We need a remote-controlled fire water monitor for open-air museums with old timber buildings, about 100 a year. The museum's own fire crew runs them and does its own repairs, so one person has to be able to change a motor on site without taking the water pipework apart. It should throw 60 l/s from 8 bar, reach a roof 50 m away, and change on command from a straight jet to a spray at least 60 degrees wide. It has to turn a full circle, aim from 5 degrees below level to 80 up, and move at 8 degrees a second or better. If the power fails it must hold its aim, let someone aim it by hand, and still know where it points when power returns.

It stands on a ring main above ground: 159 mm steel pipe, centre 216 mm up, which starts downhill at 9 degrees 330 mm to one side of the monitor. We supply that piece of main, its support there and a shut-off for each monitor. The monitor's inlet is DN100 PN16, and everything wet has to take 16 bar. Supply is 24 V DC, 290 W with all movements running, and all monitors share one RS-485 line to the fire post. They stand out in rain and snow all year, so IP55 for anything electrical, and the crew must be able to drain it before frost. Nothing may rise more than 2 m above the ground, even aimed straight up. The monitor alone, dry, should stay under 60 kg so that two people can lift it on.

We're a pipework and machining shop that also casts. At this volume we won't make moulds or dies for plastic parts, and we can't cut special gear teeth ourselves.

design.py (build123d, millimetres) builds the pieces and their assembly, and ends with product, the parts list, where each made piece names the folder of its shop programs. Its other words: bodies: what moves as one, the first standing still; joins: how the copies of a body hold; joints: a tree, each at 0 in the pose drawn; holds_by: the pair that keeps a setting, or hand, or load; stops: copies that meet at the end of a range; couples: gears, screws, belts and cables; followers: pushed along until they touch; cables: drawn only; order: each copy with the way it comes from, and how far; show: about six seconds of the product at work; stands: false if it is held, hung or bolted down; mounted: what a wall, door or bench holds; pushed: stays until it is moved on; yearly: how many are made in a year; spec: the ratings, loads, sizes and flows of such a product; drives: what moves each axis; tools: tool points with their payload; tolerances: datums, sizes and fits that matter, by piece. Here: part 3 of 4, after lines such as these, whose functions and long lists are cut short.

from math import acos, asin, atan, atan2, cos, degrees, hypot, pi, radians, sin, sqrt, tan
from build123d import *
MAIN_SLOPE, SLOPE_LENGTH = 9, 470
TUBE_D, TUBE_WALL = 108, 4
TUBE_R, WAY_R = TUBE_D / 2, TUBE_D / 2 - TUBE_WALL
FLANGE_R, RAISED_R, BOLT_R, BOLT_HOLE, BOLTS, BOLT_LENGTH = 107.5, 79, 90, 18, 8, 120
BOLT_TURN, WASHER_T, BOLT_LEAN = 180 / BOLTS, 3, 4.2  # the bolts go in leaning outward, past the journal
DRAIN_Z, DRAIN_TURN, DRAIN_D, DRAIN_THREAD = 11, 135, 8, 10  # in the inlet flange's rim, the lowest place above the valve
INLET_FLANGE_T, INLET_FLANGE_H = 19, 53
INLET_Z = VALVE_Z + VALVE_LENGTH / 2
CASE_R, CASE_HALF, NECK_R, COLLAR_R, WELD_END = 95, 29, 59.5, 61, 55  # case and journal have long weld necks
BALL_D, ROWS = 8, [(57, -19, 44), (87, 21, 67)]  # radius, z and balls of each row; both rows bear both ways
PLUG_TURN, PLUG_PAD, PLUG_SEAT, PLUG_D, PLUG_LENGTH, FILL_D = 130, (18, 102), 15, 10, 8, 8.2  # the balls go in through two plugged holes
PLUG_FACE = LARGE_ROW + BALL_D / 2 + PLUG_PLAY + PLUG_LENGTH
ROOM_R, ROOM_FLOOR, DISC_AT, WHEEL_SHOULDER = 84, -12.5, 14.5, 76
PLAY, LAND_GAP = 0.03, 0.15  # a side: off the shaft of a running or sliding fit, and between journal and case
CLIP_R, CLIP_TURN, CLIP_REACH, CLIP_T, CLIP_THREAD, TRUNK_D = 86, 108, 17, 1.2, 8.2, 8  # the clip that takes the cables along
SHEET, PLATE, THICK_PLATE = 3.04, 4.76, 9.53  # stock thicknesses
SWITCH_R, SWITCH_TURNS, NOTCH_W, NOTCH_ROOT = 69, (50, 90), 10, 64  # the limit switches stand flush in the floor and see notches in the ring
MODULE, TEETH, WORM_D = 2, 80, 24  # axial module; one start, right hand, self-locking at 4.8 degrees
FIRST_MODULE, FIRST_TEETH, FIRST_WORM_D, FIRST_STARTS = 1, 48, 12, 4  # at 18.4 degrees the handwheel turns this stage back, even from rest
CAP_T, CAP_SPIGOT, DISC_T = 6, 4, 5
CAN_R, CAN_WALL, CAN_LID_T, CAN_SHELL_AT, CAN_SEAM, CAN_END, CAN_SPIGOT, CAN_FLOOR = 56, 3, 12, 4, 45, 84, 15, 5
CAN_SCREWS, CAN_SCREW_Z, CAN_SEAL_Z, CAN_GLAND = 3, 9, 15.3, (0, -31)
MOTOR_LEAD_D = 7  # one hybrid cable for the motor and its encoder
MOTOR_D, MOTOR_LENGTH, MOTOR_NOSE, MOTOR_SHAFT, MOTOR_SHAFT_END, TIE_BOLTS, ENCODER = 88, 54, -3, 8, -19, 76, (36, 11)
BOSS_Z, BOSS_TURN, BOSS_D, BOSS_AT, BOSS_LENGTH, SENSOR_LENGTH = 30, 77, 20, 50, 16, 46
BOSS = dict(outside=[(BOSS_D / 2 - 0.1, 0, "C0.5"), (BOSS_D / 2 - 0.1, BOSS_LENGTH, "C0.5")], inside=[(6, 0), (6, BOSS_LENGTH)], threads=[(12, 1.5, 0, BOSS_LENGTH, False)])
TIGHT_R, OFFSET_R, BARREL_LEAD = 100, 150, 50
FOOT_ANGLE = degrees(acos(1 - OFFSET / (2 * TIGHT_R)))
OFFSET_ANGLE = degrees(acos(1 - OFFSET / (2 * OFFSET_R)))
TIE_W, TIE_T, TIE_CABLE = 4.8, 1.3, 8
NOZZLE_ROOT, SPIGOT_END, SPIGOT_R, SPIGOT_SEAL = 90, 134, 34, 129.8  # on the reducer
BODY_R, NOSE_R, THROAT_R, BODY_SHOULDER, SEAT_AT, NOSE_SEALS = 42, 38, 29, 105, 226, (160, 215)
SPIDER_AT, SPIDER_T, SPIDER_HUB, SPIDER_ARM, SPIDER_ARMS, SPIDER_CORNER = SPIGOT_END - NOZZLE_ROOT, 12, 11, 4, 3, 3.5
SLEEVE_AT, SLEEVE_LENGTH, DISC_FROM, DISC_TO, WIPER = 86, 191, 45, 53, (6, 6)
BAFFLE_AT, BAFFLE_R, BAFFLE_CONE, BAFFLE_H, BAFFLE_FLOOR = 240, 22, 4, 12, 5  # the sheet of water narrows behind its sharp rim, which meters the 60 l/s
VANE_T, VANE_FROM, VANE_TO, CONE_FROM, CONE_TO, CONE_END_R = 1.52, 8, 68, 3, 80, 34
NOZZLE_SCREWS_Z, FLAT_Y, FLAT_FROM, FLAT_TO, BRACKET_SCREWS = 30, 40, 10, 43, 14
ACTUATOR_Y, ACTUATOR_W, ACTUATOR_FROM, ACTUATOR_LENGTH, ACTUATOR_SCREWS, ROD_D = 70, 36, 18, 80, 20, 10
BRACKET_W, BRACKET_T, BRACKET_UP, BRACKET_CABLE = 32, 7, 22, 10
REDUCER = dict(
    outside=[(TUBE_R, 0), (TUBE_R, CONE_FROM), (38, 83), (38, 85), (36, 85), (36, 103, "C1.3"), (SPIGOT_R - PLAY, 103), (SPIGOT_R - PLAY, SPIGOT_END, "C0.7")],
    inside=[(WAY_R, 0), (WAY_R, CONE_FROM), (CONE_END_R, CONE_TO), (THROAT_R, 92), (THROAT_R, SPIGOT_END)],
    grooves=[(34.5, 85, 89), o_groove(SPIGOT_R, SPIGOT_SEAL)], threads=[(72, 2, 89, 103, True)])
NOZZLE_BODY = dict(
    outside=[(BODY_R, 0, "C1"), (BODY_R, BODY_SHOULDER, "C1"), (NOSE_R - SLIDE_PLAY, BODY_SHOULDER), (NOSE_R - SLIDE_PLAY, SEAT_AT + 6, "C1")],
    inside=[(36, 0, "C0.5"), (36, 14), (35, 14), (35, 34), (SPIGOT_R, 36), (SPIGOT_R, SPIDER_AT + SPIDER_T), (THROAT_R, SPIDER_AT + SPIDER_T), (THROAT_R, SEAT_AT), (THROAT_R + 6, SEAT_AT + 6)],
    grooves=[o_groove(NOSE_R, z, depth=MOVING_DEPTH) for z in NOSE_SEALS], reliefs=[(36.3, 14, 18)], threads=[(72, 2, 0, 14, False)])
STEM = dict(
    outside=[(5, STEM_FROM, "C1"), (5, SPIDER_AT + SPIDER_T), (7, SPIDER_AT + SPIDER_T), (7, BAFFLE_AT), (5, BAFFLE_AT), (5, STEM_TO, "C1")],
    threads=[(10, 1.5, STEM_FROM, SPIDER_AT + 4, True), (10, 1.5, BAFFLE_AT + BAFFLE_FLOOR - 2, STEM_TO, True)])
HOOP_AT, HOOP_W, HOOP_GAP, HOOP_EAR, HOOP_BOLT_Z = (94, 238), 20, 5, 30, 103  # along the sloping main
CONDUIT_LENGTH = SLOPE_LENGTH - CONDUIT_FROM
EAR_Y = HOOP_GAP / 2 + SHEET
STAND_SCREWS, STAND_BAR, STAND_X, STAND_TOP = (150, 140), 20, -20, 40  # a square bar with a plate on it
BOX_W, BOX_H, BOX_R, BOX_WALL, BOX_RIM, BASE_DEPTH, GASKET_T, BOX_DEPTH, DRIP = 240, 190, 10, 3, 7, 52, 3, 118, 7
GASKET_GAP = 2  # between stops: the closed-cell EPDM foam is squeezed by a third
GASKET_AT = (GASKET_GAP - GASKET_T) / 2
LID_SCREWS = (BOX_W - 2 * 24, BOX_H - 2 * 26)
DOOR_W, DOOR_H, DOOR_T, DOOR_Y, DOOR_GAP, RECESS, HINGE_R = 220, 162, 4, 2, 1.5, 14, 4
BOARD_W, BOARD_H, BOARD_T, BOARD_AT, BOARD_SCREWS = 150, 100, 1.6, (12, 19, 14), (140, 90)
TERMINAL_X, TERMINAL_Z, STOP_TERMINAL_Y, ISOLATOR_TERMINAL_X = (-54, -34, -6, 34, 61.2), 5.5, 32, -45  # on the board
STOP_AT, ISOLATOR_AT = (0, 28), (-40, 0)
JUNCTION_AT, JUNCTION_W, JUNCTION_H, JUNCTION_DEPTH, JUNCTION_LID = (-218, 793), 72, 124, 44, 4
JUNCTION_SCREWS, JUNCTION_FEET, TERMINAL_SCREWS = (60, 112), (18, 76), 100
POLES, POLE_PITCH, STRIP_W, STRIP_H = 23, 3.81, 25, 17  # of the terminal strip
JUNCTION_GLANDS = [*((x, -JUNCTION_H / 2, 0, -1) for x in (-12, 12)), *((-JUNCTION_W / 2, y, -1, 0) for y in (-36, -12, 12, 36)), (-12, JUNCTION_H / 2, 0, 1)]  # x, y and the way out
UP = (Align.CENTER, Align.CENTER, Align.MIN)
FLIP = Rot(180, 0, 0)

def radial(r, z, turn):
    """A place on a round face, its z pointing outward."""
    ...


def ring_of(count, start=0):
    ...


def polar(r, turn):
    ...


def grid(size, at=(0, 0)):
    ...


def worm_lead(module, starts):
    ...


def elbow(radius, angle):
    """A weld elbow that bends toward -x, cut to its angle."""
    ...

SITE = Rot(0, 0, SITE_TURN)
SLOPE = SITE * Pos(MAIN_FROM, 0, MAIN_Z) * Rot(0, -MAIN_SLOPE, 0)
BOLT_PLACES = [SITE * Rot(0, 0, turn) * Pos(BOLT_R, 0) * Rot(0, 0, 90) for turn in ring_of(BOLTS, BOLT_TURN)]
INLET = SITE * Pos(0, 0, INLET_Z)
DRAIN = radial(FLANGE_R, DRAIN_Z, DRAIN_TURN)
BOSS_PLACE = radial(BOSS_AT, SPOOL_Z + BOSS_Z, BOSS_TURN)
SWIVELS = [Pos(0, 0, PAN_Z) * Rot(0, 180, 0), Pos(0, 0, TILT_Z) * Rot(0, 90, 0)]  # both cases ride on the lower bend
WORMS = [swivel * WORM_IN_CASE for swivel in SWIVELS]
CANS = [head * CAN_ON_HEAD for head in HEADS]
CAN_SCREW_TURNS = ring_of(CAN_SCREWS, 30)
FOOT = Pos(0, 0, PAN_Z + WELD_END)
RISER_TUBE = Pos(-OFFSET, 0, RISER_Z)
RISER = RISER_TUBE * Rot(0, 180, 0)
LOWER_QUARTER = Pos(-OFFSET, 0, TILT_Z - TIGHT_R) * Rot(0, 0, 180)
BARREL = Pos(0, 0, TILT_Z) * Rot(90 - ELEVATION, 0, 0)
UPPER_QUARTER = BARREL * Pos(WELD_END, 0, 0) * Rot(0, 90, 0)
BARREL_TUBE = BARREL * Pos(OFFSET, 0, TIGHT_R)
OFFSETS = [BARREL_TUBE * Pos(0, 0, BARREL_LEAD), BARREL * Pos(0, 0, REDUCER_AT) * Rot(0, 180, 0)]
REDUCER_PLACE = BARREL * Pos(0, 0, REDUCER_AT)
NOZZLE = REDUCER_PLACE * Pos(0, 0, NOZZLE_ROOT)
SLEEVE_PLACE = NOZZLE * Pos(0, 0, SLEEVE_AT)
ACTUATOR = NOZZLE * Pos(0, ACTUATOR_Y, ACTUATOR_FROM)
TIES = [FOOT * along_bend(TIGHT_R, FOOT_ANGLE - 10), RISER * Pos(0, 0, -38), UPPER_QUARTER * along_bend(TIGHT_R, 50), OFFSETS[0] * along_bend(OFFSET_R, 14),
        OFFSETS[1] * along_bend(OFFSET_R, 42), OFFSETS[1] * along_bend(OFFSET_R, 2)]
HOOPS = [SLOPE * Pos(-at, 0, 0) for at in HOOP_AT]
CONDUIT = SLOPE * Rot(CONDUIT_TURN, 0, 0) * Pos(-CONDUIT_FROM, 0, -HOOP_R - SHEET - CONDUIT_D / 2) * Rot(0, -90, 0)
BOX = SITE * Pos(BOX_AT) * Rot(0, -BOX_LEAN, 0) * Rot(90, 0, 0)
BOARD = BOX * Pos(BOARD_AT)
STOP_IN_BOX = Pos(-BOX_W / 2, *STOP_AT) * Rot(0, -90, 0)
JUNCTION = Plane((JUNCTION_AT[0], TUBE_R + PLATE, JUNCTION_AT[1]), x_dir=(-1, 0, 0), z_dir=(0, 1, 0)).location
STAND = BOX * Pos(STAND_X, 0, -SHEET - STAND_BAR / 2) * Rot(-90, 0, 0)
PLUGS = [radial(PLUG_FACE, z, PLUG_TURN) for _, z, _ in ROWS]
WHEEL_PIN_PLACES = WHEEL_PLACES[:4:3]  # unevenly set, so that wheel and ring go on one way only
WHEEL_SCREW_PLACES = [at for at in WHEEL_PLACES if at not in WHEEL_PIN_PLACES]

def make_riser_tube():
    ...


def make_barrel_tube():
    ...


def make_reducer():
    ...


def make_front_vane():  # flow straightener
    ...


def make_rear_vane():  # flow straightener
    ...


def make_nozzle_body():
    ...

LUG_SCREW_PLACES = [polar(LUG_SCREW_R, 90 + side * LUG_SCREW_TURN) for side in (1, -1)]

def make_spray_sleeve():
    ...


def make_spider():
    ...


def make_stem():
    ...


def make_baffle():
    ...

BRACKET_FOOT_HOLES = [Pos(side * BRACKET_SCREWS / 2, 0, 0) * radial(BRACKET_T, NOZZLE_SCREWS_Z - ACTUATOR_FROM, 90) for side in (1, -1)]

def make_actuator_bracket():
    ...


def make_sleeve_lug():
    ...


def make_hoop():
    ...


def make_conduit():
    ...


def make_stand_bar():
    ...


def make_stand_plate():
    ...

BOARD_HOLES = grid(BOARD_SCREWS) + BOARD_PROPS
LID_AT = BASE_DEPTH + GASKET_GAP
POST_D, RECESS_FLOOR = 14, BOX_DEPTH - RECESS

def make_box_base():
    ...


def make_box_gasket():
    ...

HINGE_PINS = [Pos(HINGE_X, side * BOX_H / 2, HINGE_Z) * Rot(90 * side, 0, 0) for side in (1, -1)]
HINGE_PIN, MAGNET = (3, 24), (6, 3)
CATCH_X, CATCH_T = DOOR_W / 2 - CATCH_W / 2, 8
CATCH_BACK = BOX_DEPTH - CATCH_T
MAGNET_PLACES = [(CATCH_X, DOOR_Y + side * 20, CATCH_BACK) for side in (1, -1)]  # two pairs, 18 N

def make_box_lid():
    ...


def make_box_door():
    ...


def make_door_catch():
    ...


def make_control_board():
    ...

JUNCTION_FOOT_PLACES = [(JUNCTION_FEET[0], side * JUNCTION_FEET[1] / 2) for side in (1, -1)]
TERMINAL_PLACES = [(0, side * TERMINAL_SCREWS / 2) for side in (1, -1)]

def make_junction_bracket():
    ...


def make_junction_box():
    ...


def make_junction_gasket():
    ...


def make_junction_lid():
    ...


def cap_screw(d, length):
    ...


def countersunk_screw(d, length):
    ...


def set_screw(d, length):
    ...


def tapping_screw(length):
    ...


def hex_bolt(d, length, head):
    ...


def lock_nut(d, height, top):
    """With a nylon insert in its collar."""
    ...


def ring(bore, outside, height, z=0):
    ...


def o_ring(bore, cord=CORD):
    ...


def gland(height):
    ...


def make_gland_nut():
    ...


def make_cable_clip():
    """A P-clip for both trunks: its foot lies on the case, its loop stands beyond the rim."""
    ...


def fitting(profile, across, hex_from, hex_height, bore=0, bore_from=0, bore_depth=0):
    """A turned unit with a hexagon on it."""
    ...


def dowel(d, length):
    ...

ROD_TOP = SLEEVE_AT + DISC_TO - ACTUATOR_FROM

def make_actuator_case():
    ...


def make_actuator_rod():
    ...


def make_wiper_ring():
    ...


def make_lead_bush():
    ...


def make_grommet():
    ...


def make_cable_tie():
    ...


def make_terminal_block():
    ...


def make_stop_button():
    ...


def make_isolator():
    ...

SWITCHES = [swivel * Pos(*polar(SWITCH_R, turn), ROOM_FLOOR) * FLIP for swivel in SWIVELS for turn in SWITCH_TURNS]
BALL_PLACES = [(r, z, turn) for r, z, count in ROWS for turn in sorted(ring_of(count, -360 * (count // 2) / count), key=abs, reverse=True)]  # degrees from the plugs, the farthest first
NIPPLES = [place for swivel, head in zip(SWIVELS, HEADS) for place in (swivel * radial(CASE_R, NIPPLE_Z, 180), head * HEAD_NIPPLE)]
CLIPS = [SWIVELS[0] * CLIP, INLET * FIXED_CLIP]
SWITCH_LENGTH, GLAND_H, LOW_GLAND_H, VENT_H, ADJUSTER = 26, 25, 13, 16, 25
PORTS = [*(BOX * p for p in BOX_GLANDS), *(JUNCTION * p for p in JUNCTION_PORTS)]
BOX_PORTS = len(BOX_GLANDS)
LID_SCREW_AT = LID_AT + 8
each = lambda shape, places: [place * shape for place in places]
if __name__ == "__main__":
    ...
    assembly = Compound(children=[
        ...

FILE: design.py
        FOOT * elbow(TIGHT_R, FOOT_ANGLE),  # Foot elbow-1
        RISER * elbow(TIGHT_R, FOOT_ANGLE),  # Riser elbow-1
        RISER_TUBE * make_riser_tube(),  # Riser tube-1
        *each(elbow(TIGHT_R, 90), [LOWER_QUARTER, UPPER_QUARTER]),  # Quarter elbow
        BARREL_TUBE * make_barrel_tube(),  # Barrel tube-1
        *each(elbow(OFFSET_R, OFFSET_ANGLE), OFFSETS),  # Offset elbow
        *each(make_cable_tie(), TIES),  # Cable tie
        REDUCER_PLACE * make_reducer(),  # Reducer-1
        REDUCER_PLACE * Rot(90, 0, 0) * Pos(0, 0, -VANE_T / 2) * make_front_vane(),  # Front vane-1
        REDUCER_PLACE * Rot(0, 0, 90) * Rot(90, 0, 0) * Pos(0, 0, -VANE_T / 2) * make_rear_vane(),  # Rear vane-1
        REDUCER_PLACE * Pos(0, 0, SPIGOT_SEAL) * o_ring(64),  # Spigot seal-1
        NOZZLE * make_nozzle_body(),  # Nozzle body-1
        NOZZLE * radial(SPIGOT_R - PLAY + 8, NOZZLE_SCREWS_Z, 0) * set_screw(5, 8),  # Nozzle screw-1
        NOZZLE * Pos(0, 0, SPIDER_AT) * make_spider(),  # Spider-1
        NOZZLE * make_stem(),  # Stem-1
        *each(lock_nut(10, 8.4, 11.4), [NOZZLE * Pos(0, 0, SPIDER_AT) * FLIP, NOZZLE * Pos(0, 0, BAFFLE_AT + BAFFLE_FLOOR)]),  # Stem nut
        NOZZLE * Pos(0, 0, BAFFLE_AT) * make_baffle(),  # Baffle-1
        *each(o_ring(71), [NOZZLE * Pos(0, 0, z) for z in NOSE_SEALS]),  # Sleeve seal
        SLEEVE_PLACE * make_spray_sleeve(),  # Spray sleeve-1
        SLEEVE_PLACE * make_wiper_ring(),  # Wiper ring-1
        SLEEVE_PLACE * Pos(0, 0, DISC_TO) * make_sleeve_lug(),  # Sleeve lug-1
        *each(cap_screw(4, 12), [SLEEVE_PLACE * Pos(*at, DISC_FROM) * FLIP for at in LUG_SCREW_PLACES]),  # Lug screw
        NOZZLE * Pos(0, FLAT_Y, ACTUATOR_FROM) * make_actuator_bracket(),  # Actuator bracket-1
        *each(cap_screw(4, 12), [NOZZLE * Pos(0, FLAT_Y, ACTUATOR_FROM) * p for p in BRACKET_FOOT_HOLES]),  # Bracket screw
        ACTUATOR * make_lead_bush(),  # Lead bush-1
        ACTUATOR * make_actuator_case(),  # Actuator case-1
        ACTUATOR * make_actuator_rod(),  # Actuator rod-1
        *each(cap_screw(4, 14), [ACTUATOR * Pos(side * ACTUATOR_SCREWS / 2, 0, -BRACKET_T) * FLIP for side in (1, -1)]),  # Actuator screw
        ACTUATOR * Pos(0, 0, ROD_TOP + PLATE) * countersunk_screw(5, 16),  # Rod screw-1
        JUNCTION * Pos(0, 0, -PLATE) * make_junction_bracket(),  # Junction bracket-1
        JUNCTION * make_junction_box(),  # Junction box-1
        *each(ring(4, 5, 8, -8), [JUNCTION * Pos(*at) * FLIP for at in JUNCTION_FOOT_PLACES]),  # Junction insert
        *each(cap_screw(4, 12), [JUNCTION * Pos(*at, -PLATE) * FLIP for at in JUNCTION_FOOT_PLACES]),  # Junction screw
        JUNCTION * Pos(0, 0, 10) * make_terminal_block(),  # Terminal block-1
        *each(tapping_screw(9.5), [JUNCTION * Pos(*at, 13) for at in TERMINAL_PLACES]),  # Terminal screw
        JUNCTION * Pos(0, 0, JUNCTION_DEPTH + GASKET_AT) * make_junction_gasket(),  # Junction gasket-1
        JUNCTION * Pos(0, 0, JUNCTION_DEPTH + GASKET_GAP) * make_junction_lid(),  # Junction lid-1
        *each(tapping_screw(16), [JUNCTION * Pos(*at, JUNCTION_DEPTH + GASKET_GAP + JUNCTION_LID) for at in grid(JUNCTION_SCREWS)]),  # Junction lid screw
        PORTS[0] * fitting([(8, -8), (8, 0), (9, 0), (9, VENT_H, "R2")], 19, 0, 5),  # Vent plug-1
        *each(gland(GLAND_H), PORTS[1:]),  # Gland
        *each(make_gland_nut(), [port * Pos(0, 0, -BOX_WALL) * FLIP for port in PORTS]),  # Gland nut
        *each(make_cable_clip(), CLIPS),  # Cable clip
        *each(cap_screw(5, 8), [clip * Pos(0, 0, CLIP_T) for clip in CLIPS]),  # Clip screw
        *each(make_hoop(), HOOPS),  # Hoop
        CONDUIT * make_conduit(),  # Conduit-1
        *each(hex_bolt(8, 35, 5.3), [h * radial(EAR_Y, HOOP_BOLT_Z, -90) for h in HOOPS]),  # Hoop bolt
        *each(lock_nut(8, 6.8, 9.2), [h * radial(EAR_Y, HOOP_BOLT_Z, 90) for h in HOOPS]),  # Hoop nut
        CONDUIT * make_grommet(),  # Grommet-1
        STAND * make_stand_bar(),  # Stand bar-1
        BOX * Pos(0, 0, -SHEET) * make_stand_plate(),  # Stand plate-1
        BOX * make_box_base(),  # Box base-1
        *each(ring(5, 6, 8, -8), [BOX * Pos(*at) * FLIP for at in grid(STAND_SCREWS)]),  # Stand insert
        *each(cap_screw(5, 10), [BOX * Pos(*at, -SHEET) * FLIP for at in grid(STAND_SCREWS)]),  # Stand screw
        *each(ring(4, 5, 8, -8), [BOX * Pos(*at, LID_AT) for at in grid(LID_SCREWS)]),  # Lid insert
        *each(ring(3, 4, 6, -6), [BOARD * Pos(*at) for at in BOARD_HOLES]),  # Board insert
        BOARD * make_control_board(),  # Control board-1
        *each(cap_screw(3, 6), [BOARD * Pos(*at, BOARD_T) for at in BOARD_HOLES]),  # Board screw
        BOX * STOP_IN_BOX * make_stop_button(),  # Stop button-1
        BOX * STOP_IN_BOX * Pos(0, 0, -BOX_WALL) * ring(22, 29, 6, -6),  # Stop button nut-1
        BOX * Pos(0, 0, BASE_DEPTH + GASKET_AT) * make_box_gasket(),  # Box gasket-1
        BOX * make_box_lid(),  # Box lid-1
        *each(ring(4.3, 9, 0.8), [BOX * Pos(*at, LID_SCREW_AT) for at in grid(LID_SCREWS)]),  # Sealing washer
        *each(cap_screw(4, 16), [BOX * Pos(*at, LID_SCREW_AT + 0.8) for at in grid(LID_SCREWS)]),  # Box screw
        BOX * Pos(*ISOLATOR_AT, RECESS_FLOOR) * make_isolator(),  # Isolator-1
        BOX * make_box_door(),  # Box door-1
        BOX * Pos(CATCH_X, DOOR_Y, CATCH_BACK + 4) * make_door_catch(),  # Door catch-1
        *each(Cylinder(MAGNET[0] / 2, MAGNET[1], align=UP), [BOX * Pos(at) * Pos(0, 0, z) for z in (-MAGNET[1], 0) for at in MAGNET_PLACES]),  # Magnet
        *each(dowel(*HINGE_PIN), [BOX * p for p in HINGE_PINS]),  # Hinge pin
    ])


# ---- Pieces
GREY, WHITE, RUST = "#c6cbd4 paint", "#e9eaee paint", "#3a2c28 paint"
STEEL, STAINLESS, ALUMINIUM, BRONZE, FOAM = "mild steel S235", "stainless steel 304", "aluminium 6061-T6", "phosphor bronze", "foam"
VALVE_UNIT = "wafer butterfly valve DN100 PN16, EPDM liner, with latching lever"
MOTOR_UNIT = "DC motor 24 V 100 W 1500 rpm with batteryless multi-turn absolute encoder, SSI over RS-422, on a hybrid lead with screened encoder pairs"
ACTUATOR_UNIT = "linear actuator 24 V 1 A 500 N, 28 mm stroke, IP65, with end switches"
BIG_BEARING = "angular contact ball bearing 7002, 15 x 32 x 9"


def thread(d, pitch, start, end, male=False):
    return {"male": male, "d": d, "pitch": pitch, "from": list(start), "to": list(end)}


def threads_of(shape):
    return [thread(d, pitch, (0, 0, start), (0, 0, end), male) for d, pitch, start, end, male in shape["threads"]]


def made(name, material, finish, threads=None):
    return {name: {"folder": name.lower().replace(" ", "_"), "material": material, "finish": finish, **({"threads": threads} if threads else {})}}


def seal(size):
    return {"bought": f"ORING {size}", "material": "rubber NBR", "finish": "black rubber"}


def weld_elbow(standard, radius, angle):
    return {"bought": f"weld elbow {TUBE_D} x {TUBE_WALL}, R{radius}, {standard}, {angle:.0f} degrees", "material": STAINLESS, "finish": GREY,
            "grams": round(pi * (TUBE_R ** 2 - WAY_R ** 2) * radius * radians(angle) * 0.0079)}


def fine_thread(d, place, depth):
    return thread(d, 1, place.position, (place * Pos(0, 0, -depth)).position)


def stainless(name, finish=STAINLESS):
    return {"bought": name, "material": STAINLESS, "finish": finish}


PIECES = {
    **made("Post", STEEL, GREY), **made("Main", STEEL, GREY), **made("Sloping main", STEEL, GREY), **made("Branch", STEEL, GREY),
    **made("Inlet flange", STAINLESS, GREY, [fine_thread(10, DRAIN, DRAIN_THREAD)]), **made("Spool", STAINLESS, GREY), **made("Boss", STAINLESS, GREY, threads_of(BOSS)),
    **made("Journal", STAINLESS, GREY), **made("Pan stop ring", STAINLESS, STAINLESS), **made("Tilt stop ring", STAINLESS, STAINLESS), **made("Stop dog", STAINLESS, STAINLESS), **made("Stop block", STAINLESS, STAINLESS),
    **made("Worm case", STAINLESS, GREY, [*(thread(8, 1, (*polar(SWITCH_R, t), -CASE_HALF), (*polar(SWITCH_R, t), ROOM_FLOOR)) for t in SWITCH_TURNS), *(fine_thread(PLUG_D, plug, PLUG_LENGTH + 1.5) for plug in PLUGS)]),
    **made("Worm shaft", "stainless steel 420", STAINLESS), **made("Thrust disc", "stainless steel 303", STAINLESS), **made("End cap", ALUMINIUM, GREY, [thread(10, 1.5, (0, 0, CAP_T), (0, 0, -CAP_SPIGOT))]), **made("Drive spacer", ALUMINIUM, GREY),
    **made("Gear head", ALUMINIUM, GREY), **made("Spacer bush", BRONZE, "bronze"), **made("Head lid", ALUMINIUM, GREY),
    **made("Handwheel", "aluminium A356", GREY), **made("Motor worm", "stainless steel 420", STAINLESS),
    **made("Can lid", ALUMINIUM, GREY), **made("Can shell", ALUMINIUM, GREY), **made("Can cap", ALUMINIUM, GREY),
    **made("Riser tube", STAINLESS, GREY), **made("Barrel tube", STAINLESS, GREY),
    **made("Reducer", STAINLESS, GREY, threads_of(REDUCER)), **made("Front vane", STAINLESS, STAINLESS), **made("Rear vane", STAINLESS, STAINLESS),
    **made("Nozzle body", ALUMINIUM, "#d4d4d6 anodised aluminium", threads_of(NOZZLE_BODY)), **made("Spray sleeve", ALUMINIUM, GREY), **made("Spider", "stainless steel 303", STAINLESS),
    **made("Stem", "stainless steel 303", STAINLESS, threads_of(STEM)), **made("Baffle", ALUMINIUM, "#55585c anodised aluminium"),
    **made("Sleeve lug", STAINLESS, STAINLESS), **made("Actuator bracket", ALUMINIUM, "#d4d4d6 anodised aluminium"),
    **made("Junction bracket", STAINLESS, GREY), **made("Junction box", "PA12", GREY), **made("Junction gasket", FOAM, "#8a8c90 rubber"), **made("Junction lid", "PA12", GREY),
    **made("Hoop", STEEL, "#5a4640 paint"), **made("Conduit", STEEL, "#8d9594 paint"), **made("Stand bar", STEEL, RUST), **made("Stand plate", STEEL, RUST),
    **made("Box base", "PA12", WHITE), **made("Box gasket", FOAM, "#8a8c90 rubber"), **made("Box lid", "PA12", WHITE), **made("Box door", "PA12", "#dcdcdc paint"), **made("Door catch", "PA12", "#3c4048 paint"),
    **made("Control board", "FR4", "green"),
    "Branch flange": {"bought": "plate flange DN100 PN16, GOST 12820", "material": STEEL, "finish": GREY, "grams": 4180},
    "Foot elbow": weld_elbow("GOST 30753", TIGHT_R, FOOT_ANGLE), "Riser elbow": weld_elbow("GOST 30753", TIGHT_R, FOOT_ANGLE),
    "Quarter elbow": weld_elbow("GOST 30753", TIGHT_R, 90), "Offset elbow": weld_elbow("GOST 17375", OFFSET_R, OFFSET_ANGLE),
    # Throated teeth need a hob of the worm's own size that is fed in radially, so both wheels come from a gear maker
    "Worm wheel": {"bought": "bronze worm wheel rim, throated, module 2, 80 teeth, for a one-start worm of 24, bore 116 with bolt circle", "material": BRONZE, "finish": "bronze", "grams": 1170},
    "First wheel": {"bought": "bronze worm wheel, throated, module 1, 48 teeth, for a four-start worm of 12, bore 12 with keyway", "material": BRONZE, "finish": "bronze", "grams": 142},
    "Valve body": {"bought": VALVE_UNIT, "material": "ductile iron", "finish": GREY, "grams": 3300},
    "Valve liner": {"bought": VALVE_UNIT, "material": "rubber EPDM", "finish": "black rubber", "grams": 250},
    "Valve disc": {"bought": VALVE_UNIT, "material": STAINLESS, "finish": STAINLESS, "grams": 850},
    "Notch plate": {"bought": VALVE_UNIT, "material": STEEL, "finish": "black paint", "grams": 220},
    "Valve lever": {"bought": VALVE_UNIT, "material": "aluminium A380", "finish": "black paint", "grams": 410},
    "Lever grip": {"bought": VALVE_UNIT, "material": "PVC", "finish": "#d0202c plastic", "grams": 45},
    "Flange bolt": {"bought": f"ISO4017 M16x{BOLT_LENGTH}", "finish": GREY}, "Flange nut": {"bought": "ISO4032 M16", "finish": GREY}, "Flange washer": {"bought": "ISO7089 M16", "finish": GREY},
    "Pressure sensor": {**stainless("pressure sensor 0 to 25 bar, 24 V, 4 to 20 mA, M12 x 1.5"), "grams": 90, "threads": [thread(12, 1.5, (0, 0, 0), (0, 0, -12), True)]},
    "Drain cock": {**stainless("drain cock PN25, M10 x 1"), "grams": 35, "threads": [thread(10, 1, (0, 0, 0), (0, 0, -8), True)]},
    "Water seal": seal("95x2.65"), "Back seal": seal("100x2.65"), "Dust seal": seal("171.5x1.5"), "Bush seal": seal("10x1.5"), "Can seal": seal("102x2.65"), "Spigot seal": seal("64x2.65"), "Sleeve seal": seal("71x2.65"),
    "Wheel screw": stainless("ISO10642 M5x30"), "Wheel pin": stainless("ISO2338 6x28"), "Filler pin": stainless("ISO2338 8x30"),
    "Ball plug": {**stainless("hexagon socket screw plug DIN 908 M10 x 1", GREY), "grams": 7, "threads": [thread(PLUG_D, 1, (0, 0, 0), (0, 0, -PLUG_LENGTH), True)]},
    "Shaft key": {**stainless("parallel key DIN 6885 A 4 x 4 x 14"), "grams": 2},
    "Ball": {"bought": "BALL 8", "material": "stainless steel 420", "finish": STAINLESS},
    "Grease nipple": {**stainless("grease nipple DIN 3405 M6"), "grams": 2, "threads": [thread(6, 1, (0, 0, 0), (0, 0, -6), True)]},
    "Limit switch": {**stainless("inductive proximity switch M8 x 1, 24 V, IP67"), "grams": 12, "threads": [thread(8, 1, (0, 0, 0), (0, 0, SWITCH_LENGTH - 4), True)]},
    "Switch nut": stainless("ISO4035 M8x1"),
    "Worm bearing inner": {"bought": BIG_BEARING, "material": "bearing steel 100Cr6", "finish": "steel", "grams": 10},
    "Worm bearing outer": {"bought": BIG_BEARING, "material": "bearing steel 100Cr6", "finish": "steel", "grams": 22},
    "Top bearing inner": {"bought": "BEARING 626"}, "Top bearing outer": {"bought": "BEARING 626"},
    "Cap screw": stainless("ISO10642 M5x16", GREY), "Adjusting screw": stainless(f"ISO4017 M10x{ADJUSTER}", GREY), "Adjusting nut": stainless("ISO4035 M10", GREY),
    "Head screw": stainless("ISO4762 M5x55"), "Lid screw": stainless("ISO7380 M4x10", GREY),
    "Lip seal": {"bought": "shaft seal DIN 3760 16 x 24 x 7", "material": "rubber NBR", "finish": "black rubber", "grams": 4},
    "Spacer seal": {"bought": "shaft seal DIN 3760 14 x 24 x 7", "material": "rubber NBR", "finish": "black rubber", "grams": 4},
    "Handwheel washer": stainless("ISO7089 M10"), "Handwheel nut": stainless("DIN1587 M10"), "Worm screw": stainless("ISO4026 M4x4"),
    "Motor stator": {"bought": MOTOR_UNIT, "material": STEEL, "finish": "zinc steel", "grams": 900}, "Motor rotor": {"bought": MOTOR_UNIT, "material": STEEL, "finish": "copper", "grams": 400},
    "Tie bolt": stainless("ISO4762 M5x60"), "Foot screw": stainless("ISO10642 M4x20"), "Can screw": stainless("ISO7380 M4x8", GREY),
    "Can gland": {"bought": "low cable gland M16 x 1.5, IP68", "material": "PA6", "finish": "#6a6e74 plastic", "grams": 6, "threads": [thread(16, 1.5, (0, 0, 0), (0, 0, -8), True)]},
    "Cable tie": {"bought": "cable tie 4.8 x 430", "material": "PA6", "finish": "#e4e6e8 plastic", "grams": 3, "flexible": True},
    "Nozzle screw": stainless("ISO4026 M5x8"), "Stem nut": stainless("ISO7040 M10"),
    "Wiper ring": {"bought": "snap-in wiper ring 84 x 92.4 x 12", "material": "rubber NBR", "finish": "#6e2230 rubber", "grams": 11},
    "Lead bush": {"bought": "push-in cable grommet for a hole of 10, cable 5", "material": "rubber EPDM", "finish": "black rubber", "grams": 0.6},
    "Grommet": {"bought": "push-in end bush for conduit 21.3, cable 8", "material": "rubber EPDM", "finish": "black rubber", "grams": 3},
    "Lug screw": stainless("ISO4762 M4x12"), "Bracket screw": stainless("ISO4762 M4x12"), "Actuator screw": stainless("ISO4762 M4x14"), "Rod screw": stainless("ISO10642 M5x16"),
    "Actuator case": {"bought": ACTUATOR_UNIT, "material": ALUMINIUM, "finish": "#565c68 paint", "grams": 290,
                      "threads": [thread(4, 0.7, (side * ACTUATOR_SCREWS / 2, 0, 0), (side * ACTUATOR_SCREWS / 2, 0, 10)) for side in (1, -1)]},
    "Actuator rod": {"bought": ACTUATOR_UNIT, "material": STAINLESS, "finish": STAINLESS, "grams": 45, "threads": [thread(5, 0.8, (0, 0, ROD_TOP), (0, 0, ROD_TOP - 14))]},
    "Junction screw": stainless("ISO4762 M4x12", GREY), "Terminal screw": stainless("TAPPING 2.9x9.5"), "Junction lid screw": stainless("TAPPING 2.9x16"),
    "Terminal block": {"bought": f"plug-in terminal strip with fixing flanges and a coded plug for each lead, {POLES} poles of {POLE_PITCH} mm, 1.5 mm2, 17.5 A", "material": "PA6", "finish": "#e07820 plastic", "grams": 45},
    "Gland": {"bought": "GLAND M16", "finish": "#d8dade plastic"},
    "Vent plug": {"bought": "pressure-equalising plug M16 x 1.5, IP68", "material": "PA6", "finish": "#d8dade plastic", "grams": 5, "threads": [thread(16, 1.5, (0, 0, 0), (0, 0, -8), True)]},
    "Gland nut": {"bought": "lock nut M16 x 1.5 for cable glands", "material": "PA6", "finish": "#d8dade plastic", "grams": 1, "threads": [thread(16, 1.5, (0, 0, 0), (0, 0, 5))]},
    "Cable clip": {**stainless("P-clip for two cables of 8, M5"), "grams": 7}, "Clip screw": stainless("ISO4762 M5x8"),
    "Hoop bolt": stainless("ISO4017 M8x35"), "Hoop nut": stainless("ISO7040 M8"), "Stand screw": stainless("ISO4762 M5x10"),
    "Stand insert": {"bought": "INSERT M5x8"}, "Junction insert": {"bought": "INSERT M4x8"}, "Sealing washer": {"bought": "NYLON M4"},
    "Lid insert": {"bought": "INSERT M4x8"}, "Board insert": {"bought": "INSERT M3x6"}, "Board screw": stainless("ISO4762 M3x6"), "Box screw": stainless("ISO4762 M4x16"),
    "Stop button": {"bought": "emergency stop button 22 mm, latching, 1 NC, 24 V 3 A, IP65", "material": "PA6", "finish": "#c8201c plastic", "grams": 45, "threads": [thread(22, 1, (0, 0, 0), (0, 0, -14), True)]},
    "Stop button nut": {"bought": "ring nut M22 x 1", "material": "PA6", "finish": "black plastic", "grams": 2, "threads": [thread(22, 1, (0, 0, 0), (0, 0, -6))]},
    "Isolator": {"bought": "sealed snap-in rocker switch 19 x 13 with panel gasket, 24 V 3 A, IP65", "material": "PA6", "finish": "black plastic", "grams": 4},
    "Magnet": {"bought": "MAGNET 6x3"}, "Hinge pin": stainless("ISO2338 3x24"),
}


def copies(name, first, last=None):
    return [f"{name}-{k}" for k in range(first, (last or first) + 1)]


def of(n, *names):
    """The copies in swivel n (0 pan, 1 tilt); a name may come with its count in one swivel."""
    counted = [name if isinstance(name, tuple) else (name, 1) for name in names]
    return [copy for name, count in counted for copy in copies(name, n * count + 1, (n + 1) * count)]


def at(place, *point):
    return list((place * Pos(*point) if point else place).position)


def way(place, x=0, y=0, z=1):
    return list((place * Pos(x, y, z)).position - place.position)


# ---- Bodies
STOP_RINGS = ["Pan stop ring-1", "Tilt stop ring-1"]


def journal_copies(n):
    return [STOP_RINGS[n], *of(n, "Journal", "Water seal", "Back seal", "Dust seal", ("Wheel pin", len(WHEEL_PIN_PLACES)), "Worm wheel", ("Wheel screw", len(WHEEL_SCREW_PLACES)))]


def case_copies(n):
    return of(n, "Worm case", ("Ball", len(BALL_PLACES)), "Filler pin", ("Ball plug", 2), ("Grease nipple", 2), ("Limit switch", 2), ("Switch nut", 2), ("Worm bearing outer", 2), "Thrust disc", "End cap", ("Cap screw", 4),
              "Adjusting screw", "Adjusting nut", "Drive spacer", "Spacer seal", "Gear head", ("Head screw", 4), "Head lid", ("Lid screw", 3), "Lip seal", "Top bearing outer", "Motor stator", ("Tie bolt", 2),
              "Can lid", ("Foot screw", 4), "Can shell", "Can cap", "Can seal", ("Can screw", CAN_SCREWS), "Can gland")


def worm_copies(n):
    return of(n, "Worm shaft", ("Worm bearing inner", 2), ("Shaft key", 2), "First wheel", "Bush seal", "Spacer bush", "Handwheel", "Handwheel washer", "Handwheel nut")


def rotor_copies(n):
    return of(n, "Motor rotor", "Motor worm", ("Worm screw", 2), "Top bearing inner")


BODIES = {
    "base": ["Post-1"],
    "valve": ["Valve disc-1", "Valve lever-1", "Lever grip-1"],
    "pan link": [*case_copies(0), *case_copies(1), "Stop block-1", "Foot elbow-1", "Riser elbow-1", "Riser tube-1", "Quarter elbow-1", *copies("Cable tie", 1, 2), "Junction bracket-1", "Junction box-1", *copies("Junction insert", 1, 2), *copies("Junction screw", 1, 2),
                 "Terminal block-1", *copies("Terminal screw", 1, 2), "Junction gasket-1", "Junction lid-1", *copies("Junction lid screw", 1, 4), *copies("Gland", BOX_PORTS, len(PORTS) - 1),
                 *copies("Gland nut", BOX_PORTS + 1, len(PORTS)), "Cable clip-1", "Clip screw-1"],
    "stop dog": ["Stop dog-1"], "pan worm": worm_copies(0), "pan rotor": rotor_copies(0), "tilt worm": worm_copies(1), "tilt rotor": rotor_copies(1),
    "barrel": [*journal_copies(1), "Quarter elbow-2", "Barrel tube-1", *copies("Offset elbow", 1, 2), *copies("Cable tie", 3, 6), "Reducer-1", "Front vane-1", "Rear vane-1", "Spigot seal-1", "Nozzle body-1", "Nozzle screw-1",
               "Spider-1", "Stem-1", *copies("Stem nut", 1, 2), "Baffle-1", *copies("Sleeve seal", 1, 2), "Actuator bracket-1", *copies("Bracket screw", 1, 2), "Lead bush-1", "Actuator case-1", *copies("Actuator screw", 1, 2)],
    "sleeve": ["Spray sleeve-1", "Wiper ring-1", "Sleeve lug-1", *copies("Lug screw", 1, 2), "Actuator rod-1", "Rod screw-1"],
    "door": ["Box door-1", "Door catch-1", *copies("Magnet", 3, 4)],
}


def chain(*names):
    return [[a, b, "weld"] for a, b in zip(names, names[1:])]


JOINS = [
    # MIG on the carbon steel, TIG with an argon purge on the stainless waterway. A jig holds the two cases square to each other by their bores, and clocks each journal by its pin holes;
    # the reducer is tacked with its nozzle body screwed home, so that the actuator lies behind the barrel
    *chain("Post-1", "Main-1", "Sloping main-1"), *chain("Main-1", "Branch-1", "Branch flange-1"), *chain("Hoop-1", "Conduit-1", "Hoop-2"), *chain("Sloping main-1", "Stand bar-1", "Stand plate-1"),
    *chain("Inlet flange-1", "Spool-1", "Journal-1"), *chain("Boss-1", "Spool-1"),
    *chain("Worm case-1", "Foot elbow-1", "Riser elbow-1", "Riser tube-1", "Quarter elbow-1", "Worm case-2"), *chain("Riser elbow-1", "Junction bracket-1", "Riser tube-1"),
    *chain("Journal-2", "Quarter elbow-2", "Barrel tube-1", "Offset elbow-1", "Offset elbow-2", "Reducer-1"), *chain("Front vane-1", "Reducer-1", "Rear vane-1"),
    *[[hoop, "Sloping main-1", "clamp"] for hoop in copies("Hoop", 1, 2)],
    *[[ring_, f"Worm shaft-{n + 1}", "press"] for n in (0, 1) for ring_ in of(n, ("Worm bearing inner", 2))],
    *[[*of(n, *pair), "glue"] for n in (0, 1) for pair in (("Top bearing outer", "Gear head"), ("Can cap", "Can shell"))],  # retaining compound, which also seals the can
    *[[*of(n, *pair), "press"] for n in (0, 1) for pair in (("Lip seal", "Head lid"), ("Spacer seal", "Drive spacer"))],
    *[[pin, f"Journal-{n + 1}", "press"] for n in (0, 1) for pin in of(n, ("Wheel pin", len(WHEEL_PIN_PLACES)))],
    ["Wiper ring-1", "Spray sleeve-1", "snap"], ["Grommet-1", "Conduit-1", "press"], ["Lead bush-1", "Actuator bracket-1", "press"],
    ["Isolator-1", "Box lid-1", "snap"], ["Door catch-1", "Box door-1", "glue"],
    *[[magnet, on, "glue"] for magnet, on in zip(copies("Magnet", 1, 4), ("Box lid-1", "Box lid-1", "Box door-1", "Box door-1"))],
    *[[pin, "Box lid-1", "glue"] for pin in copies("Hinge pin", 1, 2)],
    *[[insert, "Box base-1", "press"] for insert in copies("Lid insert", 1, 4) + copies("Stand insert", 1, 4) + copies("Board insert", 1, len(BOARD_HOLES))],
    *[[insert, "Junction box-1", "press"] for insert in copies("Junction insert", 1, 2)],
    *[[tie, on, "tie"] for tie, on in zip(copies("Cable tie", 1, 6), ("Foot elbow-1", "Riser tube-1", "Quarter elbow-2", "Offset elbow-1", "Offset elbow-2", "Offset elbow-2"))],
]


# ---- Order of assembly
def put(names, direction=None, travel=60, **more):
    names = [names] if isinstance(names, str) else names
    return {"put": names, **({"from": list(direction), "travel": travel} if direction else {}), **more}


def put_each(names, places, travel=30):
    return [put(name, way(place), travel) for name, place in zip(names, places)]


def group(name, *steps):
    return {"group": name, "steps": list(steps)}


def journal_steps(n):
    """The journal is welded on first; its seals, its wheel and the stop ring that was reamed with it then go on over its wet end."""
    down = way(SWIVELS[n], z=-1)
    return [put(of(n, "Dust seal"), down, 80), put(of(n, ("Wheel pin", len(WHEEL_PIN_PLACES))), down), put(of(n, "Worm wheel"), down), put(STOP_RINGS[n], down),
            put(of(n, ("Wheel screw", len(WHEEL_SCREW_PLACES))), down), put(of(n, "Back seal"), down, 30), put(of(n, "Water seal"), down, 30)]


def swivel_groups(n):
    """What is built on the bench for swivel n: the motor with its worm, and the gear head."""
    name, can = ("pan", "tilt")[n], CANS[n]
    return [
        group(f"{name} motor", put(of(n, "Motor stator", "Motor rotor")), put(of(n, "Motor worm"), way(can, z=-1), 30), put(of(n, ("Worm screw", 2)), way(can, 1, 0, 0), 20)),
        group(f"{name} head", put(of(n, "Gear head")), put(of(n, "Top bearing inner", "Top bearing outer"), way(can), 80), put(of(n, "Can lid"), way(can), 20), put(of(n, ("Foot screw", 4)), way(can), 30),
              put(of(n, ("Grease nipple", 2))[1], way(NIPPLES[2 * n + 1]), 20)),
    ]


def swivel_steps(n):
    """The balls are fed in through the plugs' holes and lock the journal in; the worms are wound in through their wheels."""
    name, swivel, worm, can = ("pan", "tilt")[n], SWIVELS[n], WORMS[n], CANS[n]
    fill, back, front, out = way(swivel * PLUGS[0]), way(worm), way(worm, z=-1), way(can)
    balls, keys = of(n, ("Ball", len(BALL_PLACES))), of(n, ("Shaft key", 2))
    inner, outer = of(n, ("Worm bearing inner", 2)), of(n, ("Worm bearing outer", 2))
    return [
        *[put(ball, fill, PLUG_FACE + BALL_D - r, turn={"at": at(swivel), "axis": way(swivel), "angle": -turn}) for ball, (r, _, turn) in zip(balls, BALL_PLACES)],
        put(of(n, "Filler pin"), fill, 45), put(of(n, ("Ball plug", 2)), fill, 15),
        put(of(n, ("Grease nipple", 2))[0], way(NIPPLES[2 * n]), 20), put(of(n, ("Limit switch", 2)), way(swivel, z=-1), 18), put(of(n, ("Switch nut", 2)), way(swivel, z=-1), 11),
        put(of(n, "Worm shaft"), back, 130, lead=worm_lead(MODULE, 1), at=at(worm)), put([inner[0], outer[0]], front, 30), put([inner[1], outer[1]], back, 220),
        put(of(n, "Thrust disc"), front, 20), put(of(n, "End cap"), front, 20), put(of(n, ("Cap screw", 4)), front, 30), put(of(n, "Adjusting nut"), front, 20), put(of(n, "Adjusting screw"), front, 40),
        put(of(n, "Drive spacer"), back, 210), put(of(n, "Spacer seal"), back, 160), put(f"@{name} head", back, 200), put(of(n, ("Head screw", 4)), back, 100),
        {"put": keys[:1], "path": [way(worm, 6, 0, 0), way(worm, z=40)]}, put(of(n, "First wheel"), back, 150), put(of(n, "Bush seal"), back), put(of(n, "Spacer bush"), back, 130),
        put(of(n, "Head lid"), back, 130), put(of(n, ("Lid screw", 3)), back, 30), put(of(n, "Lip seal"), back, 70),
        put(keys[1], way(worm, 1, 0, 0), 20), put(of(n, "Handwheel"), back), put(of(n, "Handwheel washer"), back, 30), put(of(n, "Handwheel nut"), back, 30),
        put(f"@{name} motor", out, 100, lead=worm_lead(FIRST_MODULE, FIRST_STARTS), at=at(can)), put(of(n, ("Tie bolt", 2)), out, 70),
        put(of(n, "Can seal"), out, 70), group(f"{name} can", put(of(n, "Can shell")), put(of(n, "Can cap"), out, 30), put(of(n, "Can gland"), out, 20)), put(f"@{name} can", out, 80),
        *put_each(of(n, ("Can screw", CAN_SCREWS)), [can * radial(CAN_R, CAN_SCREW_Z, t) for t in CAN_SCREW_TURNS], 10),
    ]


def port_steps(numbers, opening):
    """Each gland goes in from outside, and its nut through the open box."""
    return [step for k in numbers for step in (put(f"Gland-{k}" if k else "Vent plug-1", way(PORTS[k]), 20), {"put": [f"Gland nut-{k + 1}"], "path": [way(PORTS[k], z=-7), [40 * v for v in opening]]})]

def bolt_steps(k):
    """A flange bolt comes in sideways under the journal, and slides down into its hole as it leans outward."""
    place = BOLT_PLACES[k] * Pos(0, 0, INLET_Z + INLET_FLANGE_T - 4)
    outward, lean = way(place, 0, -60, 0), {"at": at(place, 0, -20, 0), "axis": way(place, 1, 0, 0), "angle": BOLT_LEAN}
    return [{"put": [f"Flange washer-{k + 1}"], "path": [[0, 0, 5], outward]},
            {"put": [f"Flange bolt-{k + 1}"], "turn": lean, "path": [way(place * Rot(BOLT_LEAN, 0, 0), z=BOLT_LENGTH), outward]}]


Z_UP, X_OUT, Y_BACK, Y_FRONT = (0, 0, 1), (1, 0, 0), (0, 1, 0), (0, -1, 0)
FORWARD, BACKWARD, BOX_FRONT, BOX_BACK = way(BARREL), way(BARREL, z=-1), way(BOX), way(BOX, z=-1)
# Flat joints of the drives, the limit switches, sensor and drain cock go together with sealant, screws in metal with thread locker,
# the nozzle with anti-seize paste, and balls and stops in grease; none of these is drawn
ORDER = [
    put("Post-1"), put("Main-1", Z_UP, 100), put("Sloping main-1", way(SLOPE, -1, 0, 0)), put("Branch-1", Z_UP), put("Branch flange-1", Z_UP),
    group("hoops", put("Conduit-1"), put(copies("Hoop", 1, 2), way(SLOPE))), put("@hoops", way(SLOPE, -1, 0, 0), SLOPE_LENGTH),
    put(copies("Hoop bolt", 1, 2), BOX_FRONT), put(copies("Hoop nut", 1, 2), BOX_BACK, 30), put("Grommet-1", way(CONDUIT, z=-1), 20), put("Stand bar-1", way(STAND)), put("Stand plate-1", BOX_FRONT),
    group("inlet", put("Inlet flange-1"), put("Spool-1", Z_UP), put("Boss-1", way(BOSS_PLACE), 30), put("Journal-1", Z_UP), *journal_steps(0), *[step for k in range(BOLTS) for step in bolt_steps(k)],
          put("Pressure sensor-1", way(BOSS_PLACE), 30), put("Drain cock-1", way(INLET * DRAIN), 30), put("Cable clip-2", Z_UP, 20), put("Clip screw-2", Z_UP, 20)),
    *swivel_groups(0), *swivel_groups(1),
    group("pan link", put("Worm case-1"), put("Foot elbow-1", Z_UP), put("Riser elbow-1", Z_UP), put("Riser tube-1", Z_UP), put("Quarter elbow-1", Z_UP), put("Worm case-2", X_OUT), put("Junction bracket-1", Y_BACK),
          put("Stop dog-1", way(SWIVELS[0])), put("Stop block-1", way(SWIVELS[1])), put("Cable clip-1", Z_UP, 20), put("Clip screw-1", Z_UP, 20)),
    group("junction box", put("Junction box-1"), put(copies("Junction insert", 1, 2), Y_FRONT), *port_steps(range(BOX_PORTS, len(PORTS)), Y_BACK), put("Terminal block-1", Y_BACK), put(copies("Terminal screw", 1, 2), Y_BACK)),
    group("straightener", put("Rear vane-1"), put("Front vane-1", FORWARD, 70)),
    group("reducer", put("Reducer-1"), put("@straightener", BACKWARD, 80)),
    group("barrel", put("Journal-2"), put("Quarter elbow-2", X_OUT), put("Barrel tube-1", FORWARD), put("Offset elbow-1", FORWARD), put("Offset elbow-2", FORWARD), put("@reducer", FORWARD),
          *journal_steps(1), put("Spigot seal-1", FORWARD, 20)),
    group("stem", put("Stem-1"), put("Spider-1", BACKWARD, 40), put("Stem nut-1", BACKWARD, 30)),
    group("sleeve", put("Spray sleeve-1"), put("Wiper ring-1", BACKWARD, 20), put("Sleeve lug-1", way(BARREL, 0, 1, 0)), put(copies("Lug screw", 1, 2), BACKWARD)),
    group("nozzle", put("Nozzle body-1"), put("@stem", BACKWARD, 250), put("Baffle-1", FORWARD, 40), put("Stem nut-2", FORWARD, 30), put("Sleeve seal-1", FORWARD, 100), put("Sleeve seal-2", FORWARD, 50),
          put("Actuator bracket-1", way(BARREL, 0, 1, 0)), put(copies("Bracket screw", 1, 2), way(BARREL, 0, 1, 0)), put(["Actuator case-1", "Actuator rod-1"], way(BARREL, 0, 1, 0)),
          put([*copies("Actuator screw", 1, 2), "Lead bush-1"], BACKWARD), put("@sleeve", FORWARD, 180), put("Rod screw-1", FORWARD, 160)),
    group("monitor", put("@inlet"), put("@pan link", Z_UP, 100), *swivel_steps(0), put("@barrel", X_OUT, 100), *swivel_steps(1),
          put("@junction box", way(JUNCTION, 1, 0, 0.2), 120), put(copies("Junction screw", 1, 2), Y_FRONT), put("Junction gasket-1", Y_BACK), put("Junction lid-1", Y_BACK), put(copies("Junction lid screw", 1, 4), Y_BACK),
          put("@nozzle", FORWARD), put("Nozzle screw-1", X_OUT, 20)),
    put(["Valve body-1", "Valve liner-1", "Notch plate-1", "Valve disc-1", "Valve lever-1", "Lever grip-1"], Z_UP, 340),
    put("@monitor", Z_UP, 120),
    *[{"put": [copy], "path": [[0, 0, -26], way(SITE, *polar(200, turn), 0)]} for k, turn in enumerate(ring_of(BOLTS, BOLT_TURN), 1) for copy in (f"Flange washer-{BOLTS + k}", f"Flange nut-{k}")],
    *[put(tie, in_place="tied") for tie in copies("Cable tie", 1, 6)],
    group("box", put("Box base-1"), put(copies("Lid insert", 1, 4) + copies("Board insert", 1, len(BOARD_HOLES)), BOX_FRONT), put(copies("Stand insert", 1, 4), BOX_BACK), *port_steps(range(BOX_PORTS), BOX_FRONT),
          put("Stop button-1", way(BOX * STOP_IN_BOX)), {"put": ["Stop button nut-1"], "path": [way(BOX, 42, 0, 0), way(BOX, z=60)]}),
    put("@box", BOX_FRONT), put(copies("Stand screw", 1, 4), BOX_BACK), put("Control board-1", BOX_FRONT), put(copies("Board screw", 1, len(BOARD_HOLES)), BOX_FRONT), put("Box gasket-1", BOX_FRONT),
    group("lid", put("Box lid-1"), put(["Isolator-1", *copies("Magnet", 1, 2)], BOX_FRONT, 40)), put("@lid", BOX_FRONT), put(copies("Sealing washer", 1, 4), BOX_FRONT, 80), put(copies("Box screw", 1, 4), BOX_FRONT, 80),
    group("door", put("Box door-1"), put("Door catch-1", BOX_FRONT), put(copies("Magnet", 3, 4), BOX_BACK)), put("@door", BOX_FRONT),
    *[put(pin, way(BOX * place, z=-1), 26) for pin, place in zip(copies("Hinge pin", 1, 2), HINGE_PINS)],
]


# ---- Cables: where they hang between their glands, clips and ties
SUPPLY_WAY = [(-522, 96, 383), (-454, 79, 352), (-377, 78, 307), (-322, 148, 269), (-294, 172, 200), (-273, 135, 132), (-283, 102, 108), (-322, 87, 107)]
BUS_WAY = [(-504, 132, 402), (-449, 191, 460), (-438, 327, 552), (-447, 442, 578), (-357, 544, 552), (-246, 591, 554), (-128, 625, 618), (-12, 660, 695)]
CARRIER_RISE = (26, 16, 9, 8, 8, 8, 8)  # of the steel wire that carries the bus cable, above it
POWER_WAY = [(-471, 84, 380), (-404, 71, 338), (-332, 120, 293), (-251, 152, 250), (-122, 144, 263), (-20, 126, 325)]
POWER_LOOP = [(44, 122, 490), (50, 154, 490), (44, 170, 450), (50, 156, 406), (72, 126, 414), (68, 112, 500)]
POWER_ON_LINK = [(-2, 90, 685), (-65, 67, 680), (-120, 56, 664), (-172, 62, 662)]
SIGNAL_WAY = [(-452, 80, 380), (-395, 69, 348), (-322, 115, 305), (-250, 162, 252), (-119, 153, 262), (-28, 135, 328)]
SIGNAL_LOOP = [(26, 128, 490), (26, 162, 490), (8, 178, 448), (30, 166, 416), (52, 134, 426), (54, 120, 508)]
SIGNAL_ON_LINK = [(-1, 88, 674), (-65, 65, 670), (-120, 56, 654), (-182, 62, 652)]
SENSOR_WAY = [(-426, 76, 385), (-373, 96, 338), (-310, 148, 290), (-217, 171, 255), (-83, 173, 268), (-14, 168, 380), (-4, 168, 470), (18, 150, 505)]
PAN_MOTOR_WAY = [(-103, 168, 785), (-88, 154, 807), (-89, 123, 814), (-115, 98, 792), (-135, 88, 764)]
TILT_MOTOR_WAY = [(8, 148, 749), (-50, 122, 772), (-110, 88, 781)]
ACTUATOR_BOW = [(88, -13, 1319), (126, 1, 1273)]
ACTUATOR_OVER_TILT = [(40, 112, 1058), (-50, 138, 1020), (-125, 156, 968), (-185, 142, 962), (-192, 98, 975), (-166, 68, 936)]
ACTUATOR_DOWN = [(-138, 72, 848), (-142, 79, 835)]


def on(body, place, *point, toward):
    return [body, at(place, *point), way(place, *toward)]


def through(body, port, inward=False, height=GLAND_H, aside=0):
    ends = [on(body, port, aside, 0, z, toward=(0, 0, -1 if inward else 1)) for z in (-8, height)]
    return ends[::-1] if inward else ends


def loose(body, points):
    return [[body, list(point), None] for point in points]


def cable(d, *stations, finish="#e6e8ea rubber"):
    """A station without a direction follows its neighbours."""
    for before, here, after in zip(stations[:1] + stations, stations, stations[1:] + stations[-1:]):
        if not here[2]:
            here[2] = sum(((Vector(b[1]) - Vector(a[1])).normalized() for a, b in ((before, here), (here, after)) if a is not b), Vector())
    return {"d": d, "finish": finish, "through": [[body, point, list(Vector(toward).normalized())] for body, point, toward in stations]}


def from_board(k):
    """From terminal k along the board's lower edge, out through its gland."""
    return [on("base", BOARD, TERMINAL_X[k], -BOARD_H / 2, TERMINAL_Z, toward=(0, -1, 0)), *through("base", PORTS[k + 1])]


def from_motor(n):
    port = CANS[n] * Pos(*CAN_GLAND, CAN_END)
    return [on("pan link", port, 0, 0, CAN_LID_T + MOTOR_LENGTH - CAN_END, toward=(0, 0, 1)), *through("pan link", port, height=LOW_GLAND_H)]


def into_junction(k, aside=0):
    port, (_, _, sideways, _) = PORTS[BOX_PORTS + k], JUNCTION_GLANDS[k]
    return [*through("pan link", port, True, aside=aside), on("pan link", port, aside, 0, (STRIP_W - JUNCTION_W) / 2 if sideways else (POLES * POLE_PITCH - JUNCTION_H) / 2, toward=(0, 0, -1))]


def trunk(k, way_there, loop, on_link):
    """Down from the box, along the back of the main, up behind the valve to the clip on the flange, and through the hanging loop that lets the pan turn."""
    fixed = [on("base", CLIPS[1], CLIP_REACH, (k - 0.5) * TRUNK_D, z, toward=(0, 0, 1)) for z in (-50, 12)]
    moving = [on("pan link", CLIPS[0], CLIP_REACH, (k - 0.5) * TRUNK_D, z, toward=(0, 0, 1)) for z in (-40, 12)]
    return cable(TRUNK_D, *from_board(2 + k), *loose("base", way_there), *fixed, *loose("base", loop), *moving, *loose("pan link", on_link), *into_junction(k))


def switch_lead(n, k, *points):
    return cable(3, on("pan link", SWITCHES[2 * n + k], 0, 0, SWITCH_LENGTH, toward=(0, 0, 1)), *points, *into_junction((4, 6)[n], 3.2 * k - 1.6), finish="#c9ccd0 rubber")


def under_tie(body, k, toward=1, aside=0):
    return on(body, TIES[k], aside, TUBE_R + TIE_CABLE / 2 + 0.3, 0, toward=(0, 0, toward))


# Rails: +24V, 12 A, from the site's supply through the conduit to J1 and the 15 A fuse F1. +24M, 12 A, from +24V through the relays K1 and K2 (16 A) in series, whose coils are fed
# through the drives' isolator (J7) and the stop button (J6): either one cuts all three drives, while controller and sensors stay live. The same line charges the capacitors through 47 ohms
# before the relays close; U1 tries each relay alone against the rail's voltage, and so finds a welded contact. +5V, 0.5 A, from the converter U3, for U1, the bus driver U2, U4 to U11 and the encoders.
# Pan motor (5.5 A): bridge Q2-Q7, J3.1-2. Tilt motor (5.5 A): bridge Q8-Q13, J3.3-4. The comparators U4 and the gate drivers U5 and U6 chop each at 11 A, whatever U1 does.
# The amplifiers U7 to U9 read each bridge's shunt for U1 and U4: 0.2 V an ampere for pan and tilt, 1 V for the actuator.
# Actuator (1 A): bridge Q14-Q19, J3.5-6. All three by the power trunk (6 x 1 mm2) to the junction box.
# Pan encoder: RS-422 transceiver U10, data pair J4.3 and 12, clock pair J4.4 and 13. Tilt encoder: U11, data pair J4.5 and 14, clock pair J4.6 and 15. Their 5 V, through the choke L1: J4.7 and 16.
# Each pair ends in 120 ohms at its receiver; the surge diodes D7 to D10 guard the pairs, and D6 the supply. Four limit switches: J4.1, 10, 2 and 11, with 24 V from J4.9 and 18.
# All of these go by the signal trunk: eight twisted pairs of 0.14 mm2 in a braided screen. Each motor's lead is a hybrid cable: the encoder's three twisted pairs of 0.14 mm2
# (clock, data, supply) lie in a foil and braid screen of their own, and the motor's twisted pair of 0.75 mm2 lies outside it.
# The screens meet on a pole of the terminal strip that parts its six power poles from the sixteen signal poles. They are grounded at J4.8 and 17 alone, so that no motor current returns through them.
# Pressure sensor (4 to 20 mA): J5, by its own lead. There are no brakes or fans: the worms lock themselves.
# RS-485 to the fire post, one line for all monitors: U2 behind the surge diode D11; A is J2.1, B is J2.2, ground J2.4. In the plug of the last monitor only, a link from J2.1 to J2.3 ends the line in 120 ohms.
# The encoders count 4,096 turns, also without power; the pan's range takes 960. So the aim is known after the handwheels were used, and nothing is homed.
# A notch opens its switch from 4 degrees before the stop on, and the drive creeps: tilt has one switch for each end; both of the pan's open at either end, and its encoder tells which.
# The trunks' loops leave 50 mm to spare at the pan's stops and hang 40 mm inside the handwheel's round; the actuator's lead has 70 mm at 10 degrees down. Each pair of switch leads shares a gland with a two-hole insert.
CABLES = [
    cable(8, *from_board(0), *loose("base", SUPPLY_WAY), *[on("base", CONDUIT, 0, 0, z, toward=(0, 0, 1)) for z in (-4, CONDUIT_LENGTH)]),  # 2 x 2.5 mm2
    cable(9, *from_board(1), *loose("base", BUS_WAY)),  # it runs on along the wall
    cable(3, on("base", BOX, STAND_X + STAND_BAR / 2, -BOX_H / 2 - 10, -SHEET - STAND_BAR / 2, toward=(1, 0, -0.5)),
          *loose("base", [(x, y, z + rise) for (x, y, z), rise in zip(BUS_WAY[1:], CARRIER_RISE)]), finish="black rubber"),  # the carrier, tied to the stand
    trunk(0, POWER_WAY, POWER_LOOP, POWER_ON_LINK), trunk(1, SIGNAL_WAY, SIGNAL_LOOP, SIGNAL_ON_LINK),
    cable(7, *from_board(4), *loose("base", SENSOR_WAY), on("base", BOSS_PLACE, 0, 0, BOSS_LENGTH + SENSOR_LENGTH, toward=(0, 0, -1))),
    cable(MOTOR_LEAD_D, *from_motor(0), *loose("pan link", PAN_MOTOR_WAY), *into_junction(2)),
    cable(MOTOR_LEAD_D, *from_motor(1), *loose("pan link", TILT_MOTOR_WAY), *into_junction(3)),
    cable(5, *[on("barrel", ACTUATOR, 0, 0, z, toward=(0, 0, -1)) for z in (0, -12)], under_tie("barrel", 5), under_tie("barrel", 4), *loose("barrel", ACTUATOR_BOW), under_tie("barrel", 3, -1),
          *loose("barrel", [(156, 24, 1135)]), under_tie("barrel", 2, -1), *loose("pan link", ACTUATOR_OVER_TILT), under_tie("pan link", 1), *loose("pan link", ACTUATOR_DOWN), *into_junction(5)),
    *[switch_lead(0, k, *loose("pan link", [(-40 + 12 * k, 64 + 6 * k, 700)]), under_tie("pan link", 0, aside=3.2 * k - 1.6), *loose("pan link", [(-105, 62 + 4 * k, 772), (-126, 72 + 4 * k, 800)])) for k in (0, 1)],
    *[switch_lead(1, k, *loose("pan link", [(-125, 70 + 8 * k, 955 + 20 * k), (-192, 80 + 4 * k, 915)])) for k in (0, 1)],
    cable(4, on("base", BOARD, -BOARD_W / 2, STOP_TERMINAL_Y, TERMINAL_Z, toward=(-1, 0, 0)), on("base", BOX, -90, STOP_AT[0] + 11, STOP_AT[1], toward=(0, -1, 0)), finish="red rubber"),
    cable(4, on("base", BOARD, ISOLATOR_TERMINAL_X, BOARD_H / 2, TERMINAL_Z, toward=(0, 1, 0)), on("base", BOX, -35, 89, 42, toward=(0, 0, 1)), on("base", BOX, -38, 50, 64, toward=(0, -1, 0)),
          on("base", BOX, *ISOLATOR_AT, RECESS_FLOOR - 17, toward=(0, 0, 1)), finish="red rubber"),
]

MOTOR_RATIO = FIRST_TEETH / FIRST_STARTS
product = {
    "name": "Remote fire water monitor, DN100, 60 l/s",
    "yearly": 100,
    "pieces": PIECES,
    "bodies": BODIES,
    "joins": JOINS,
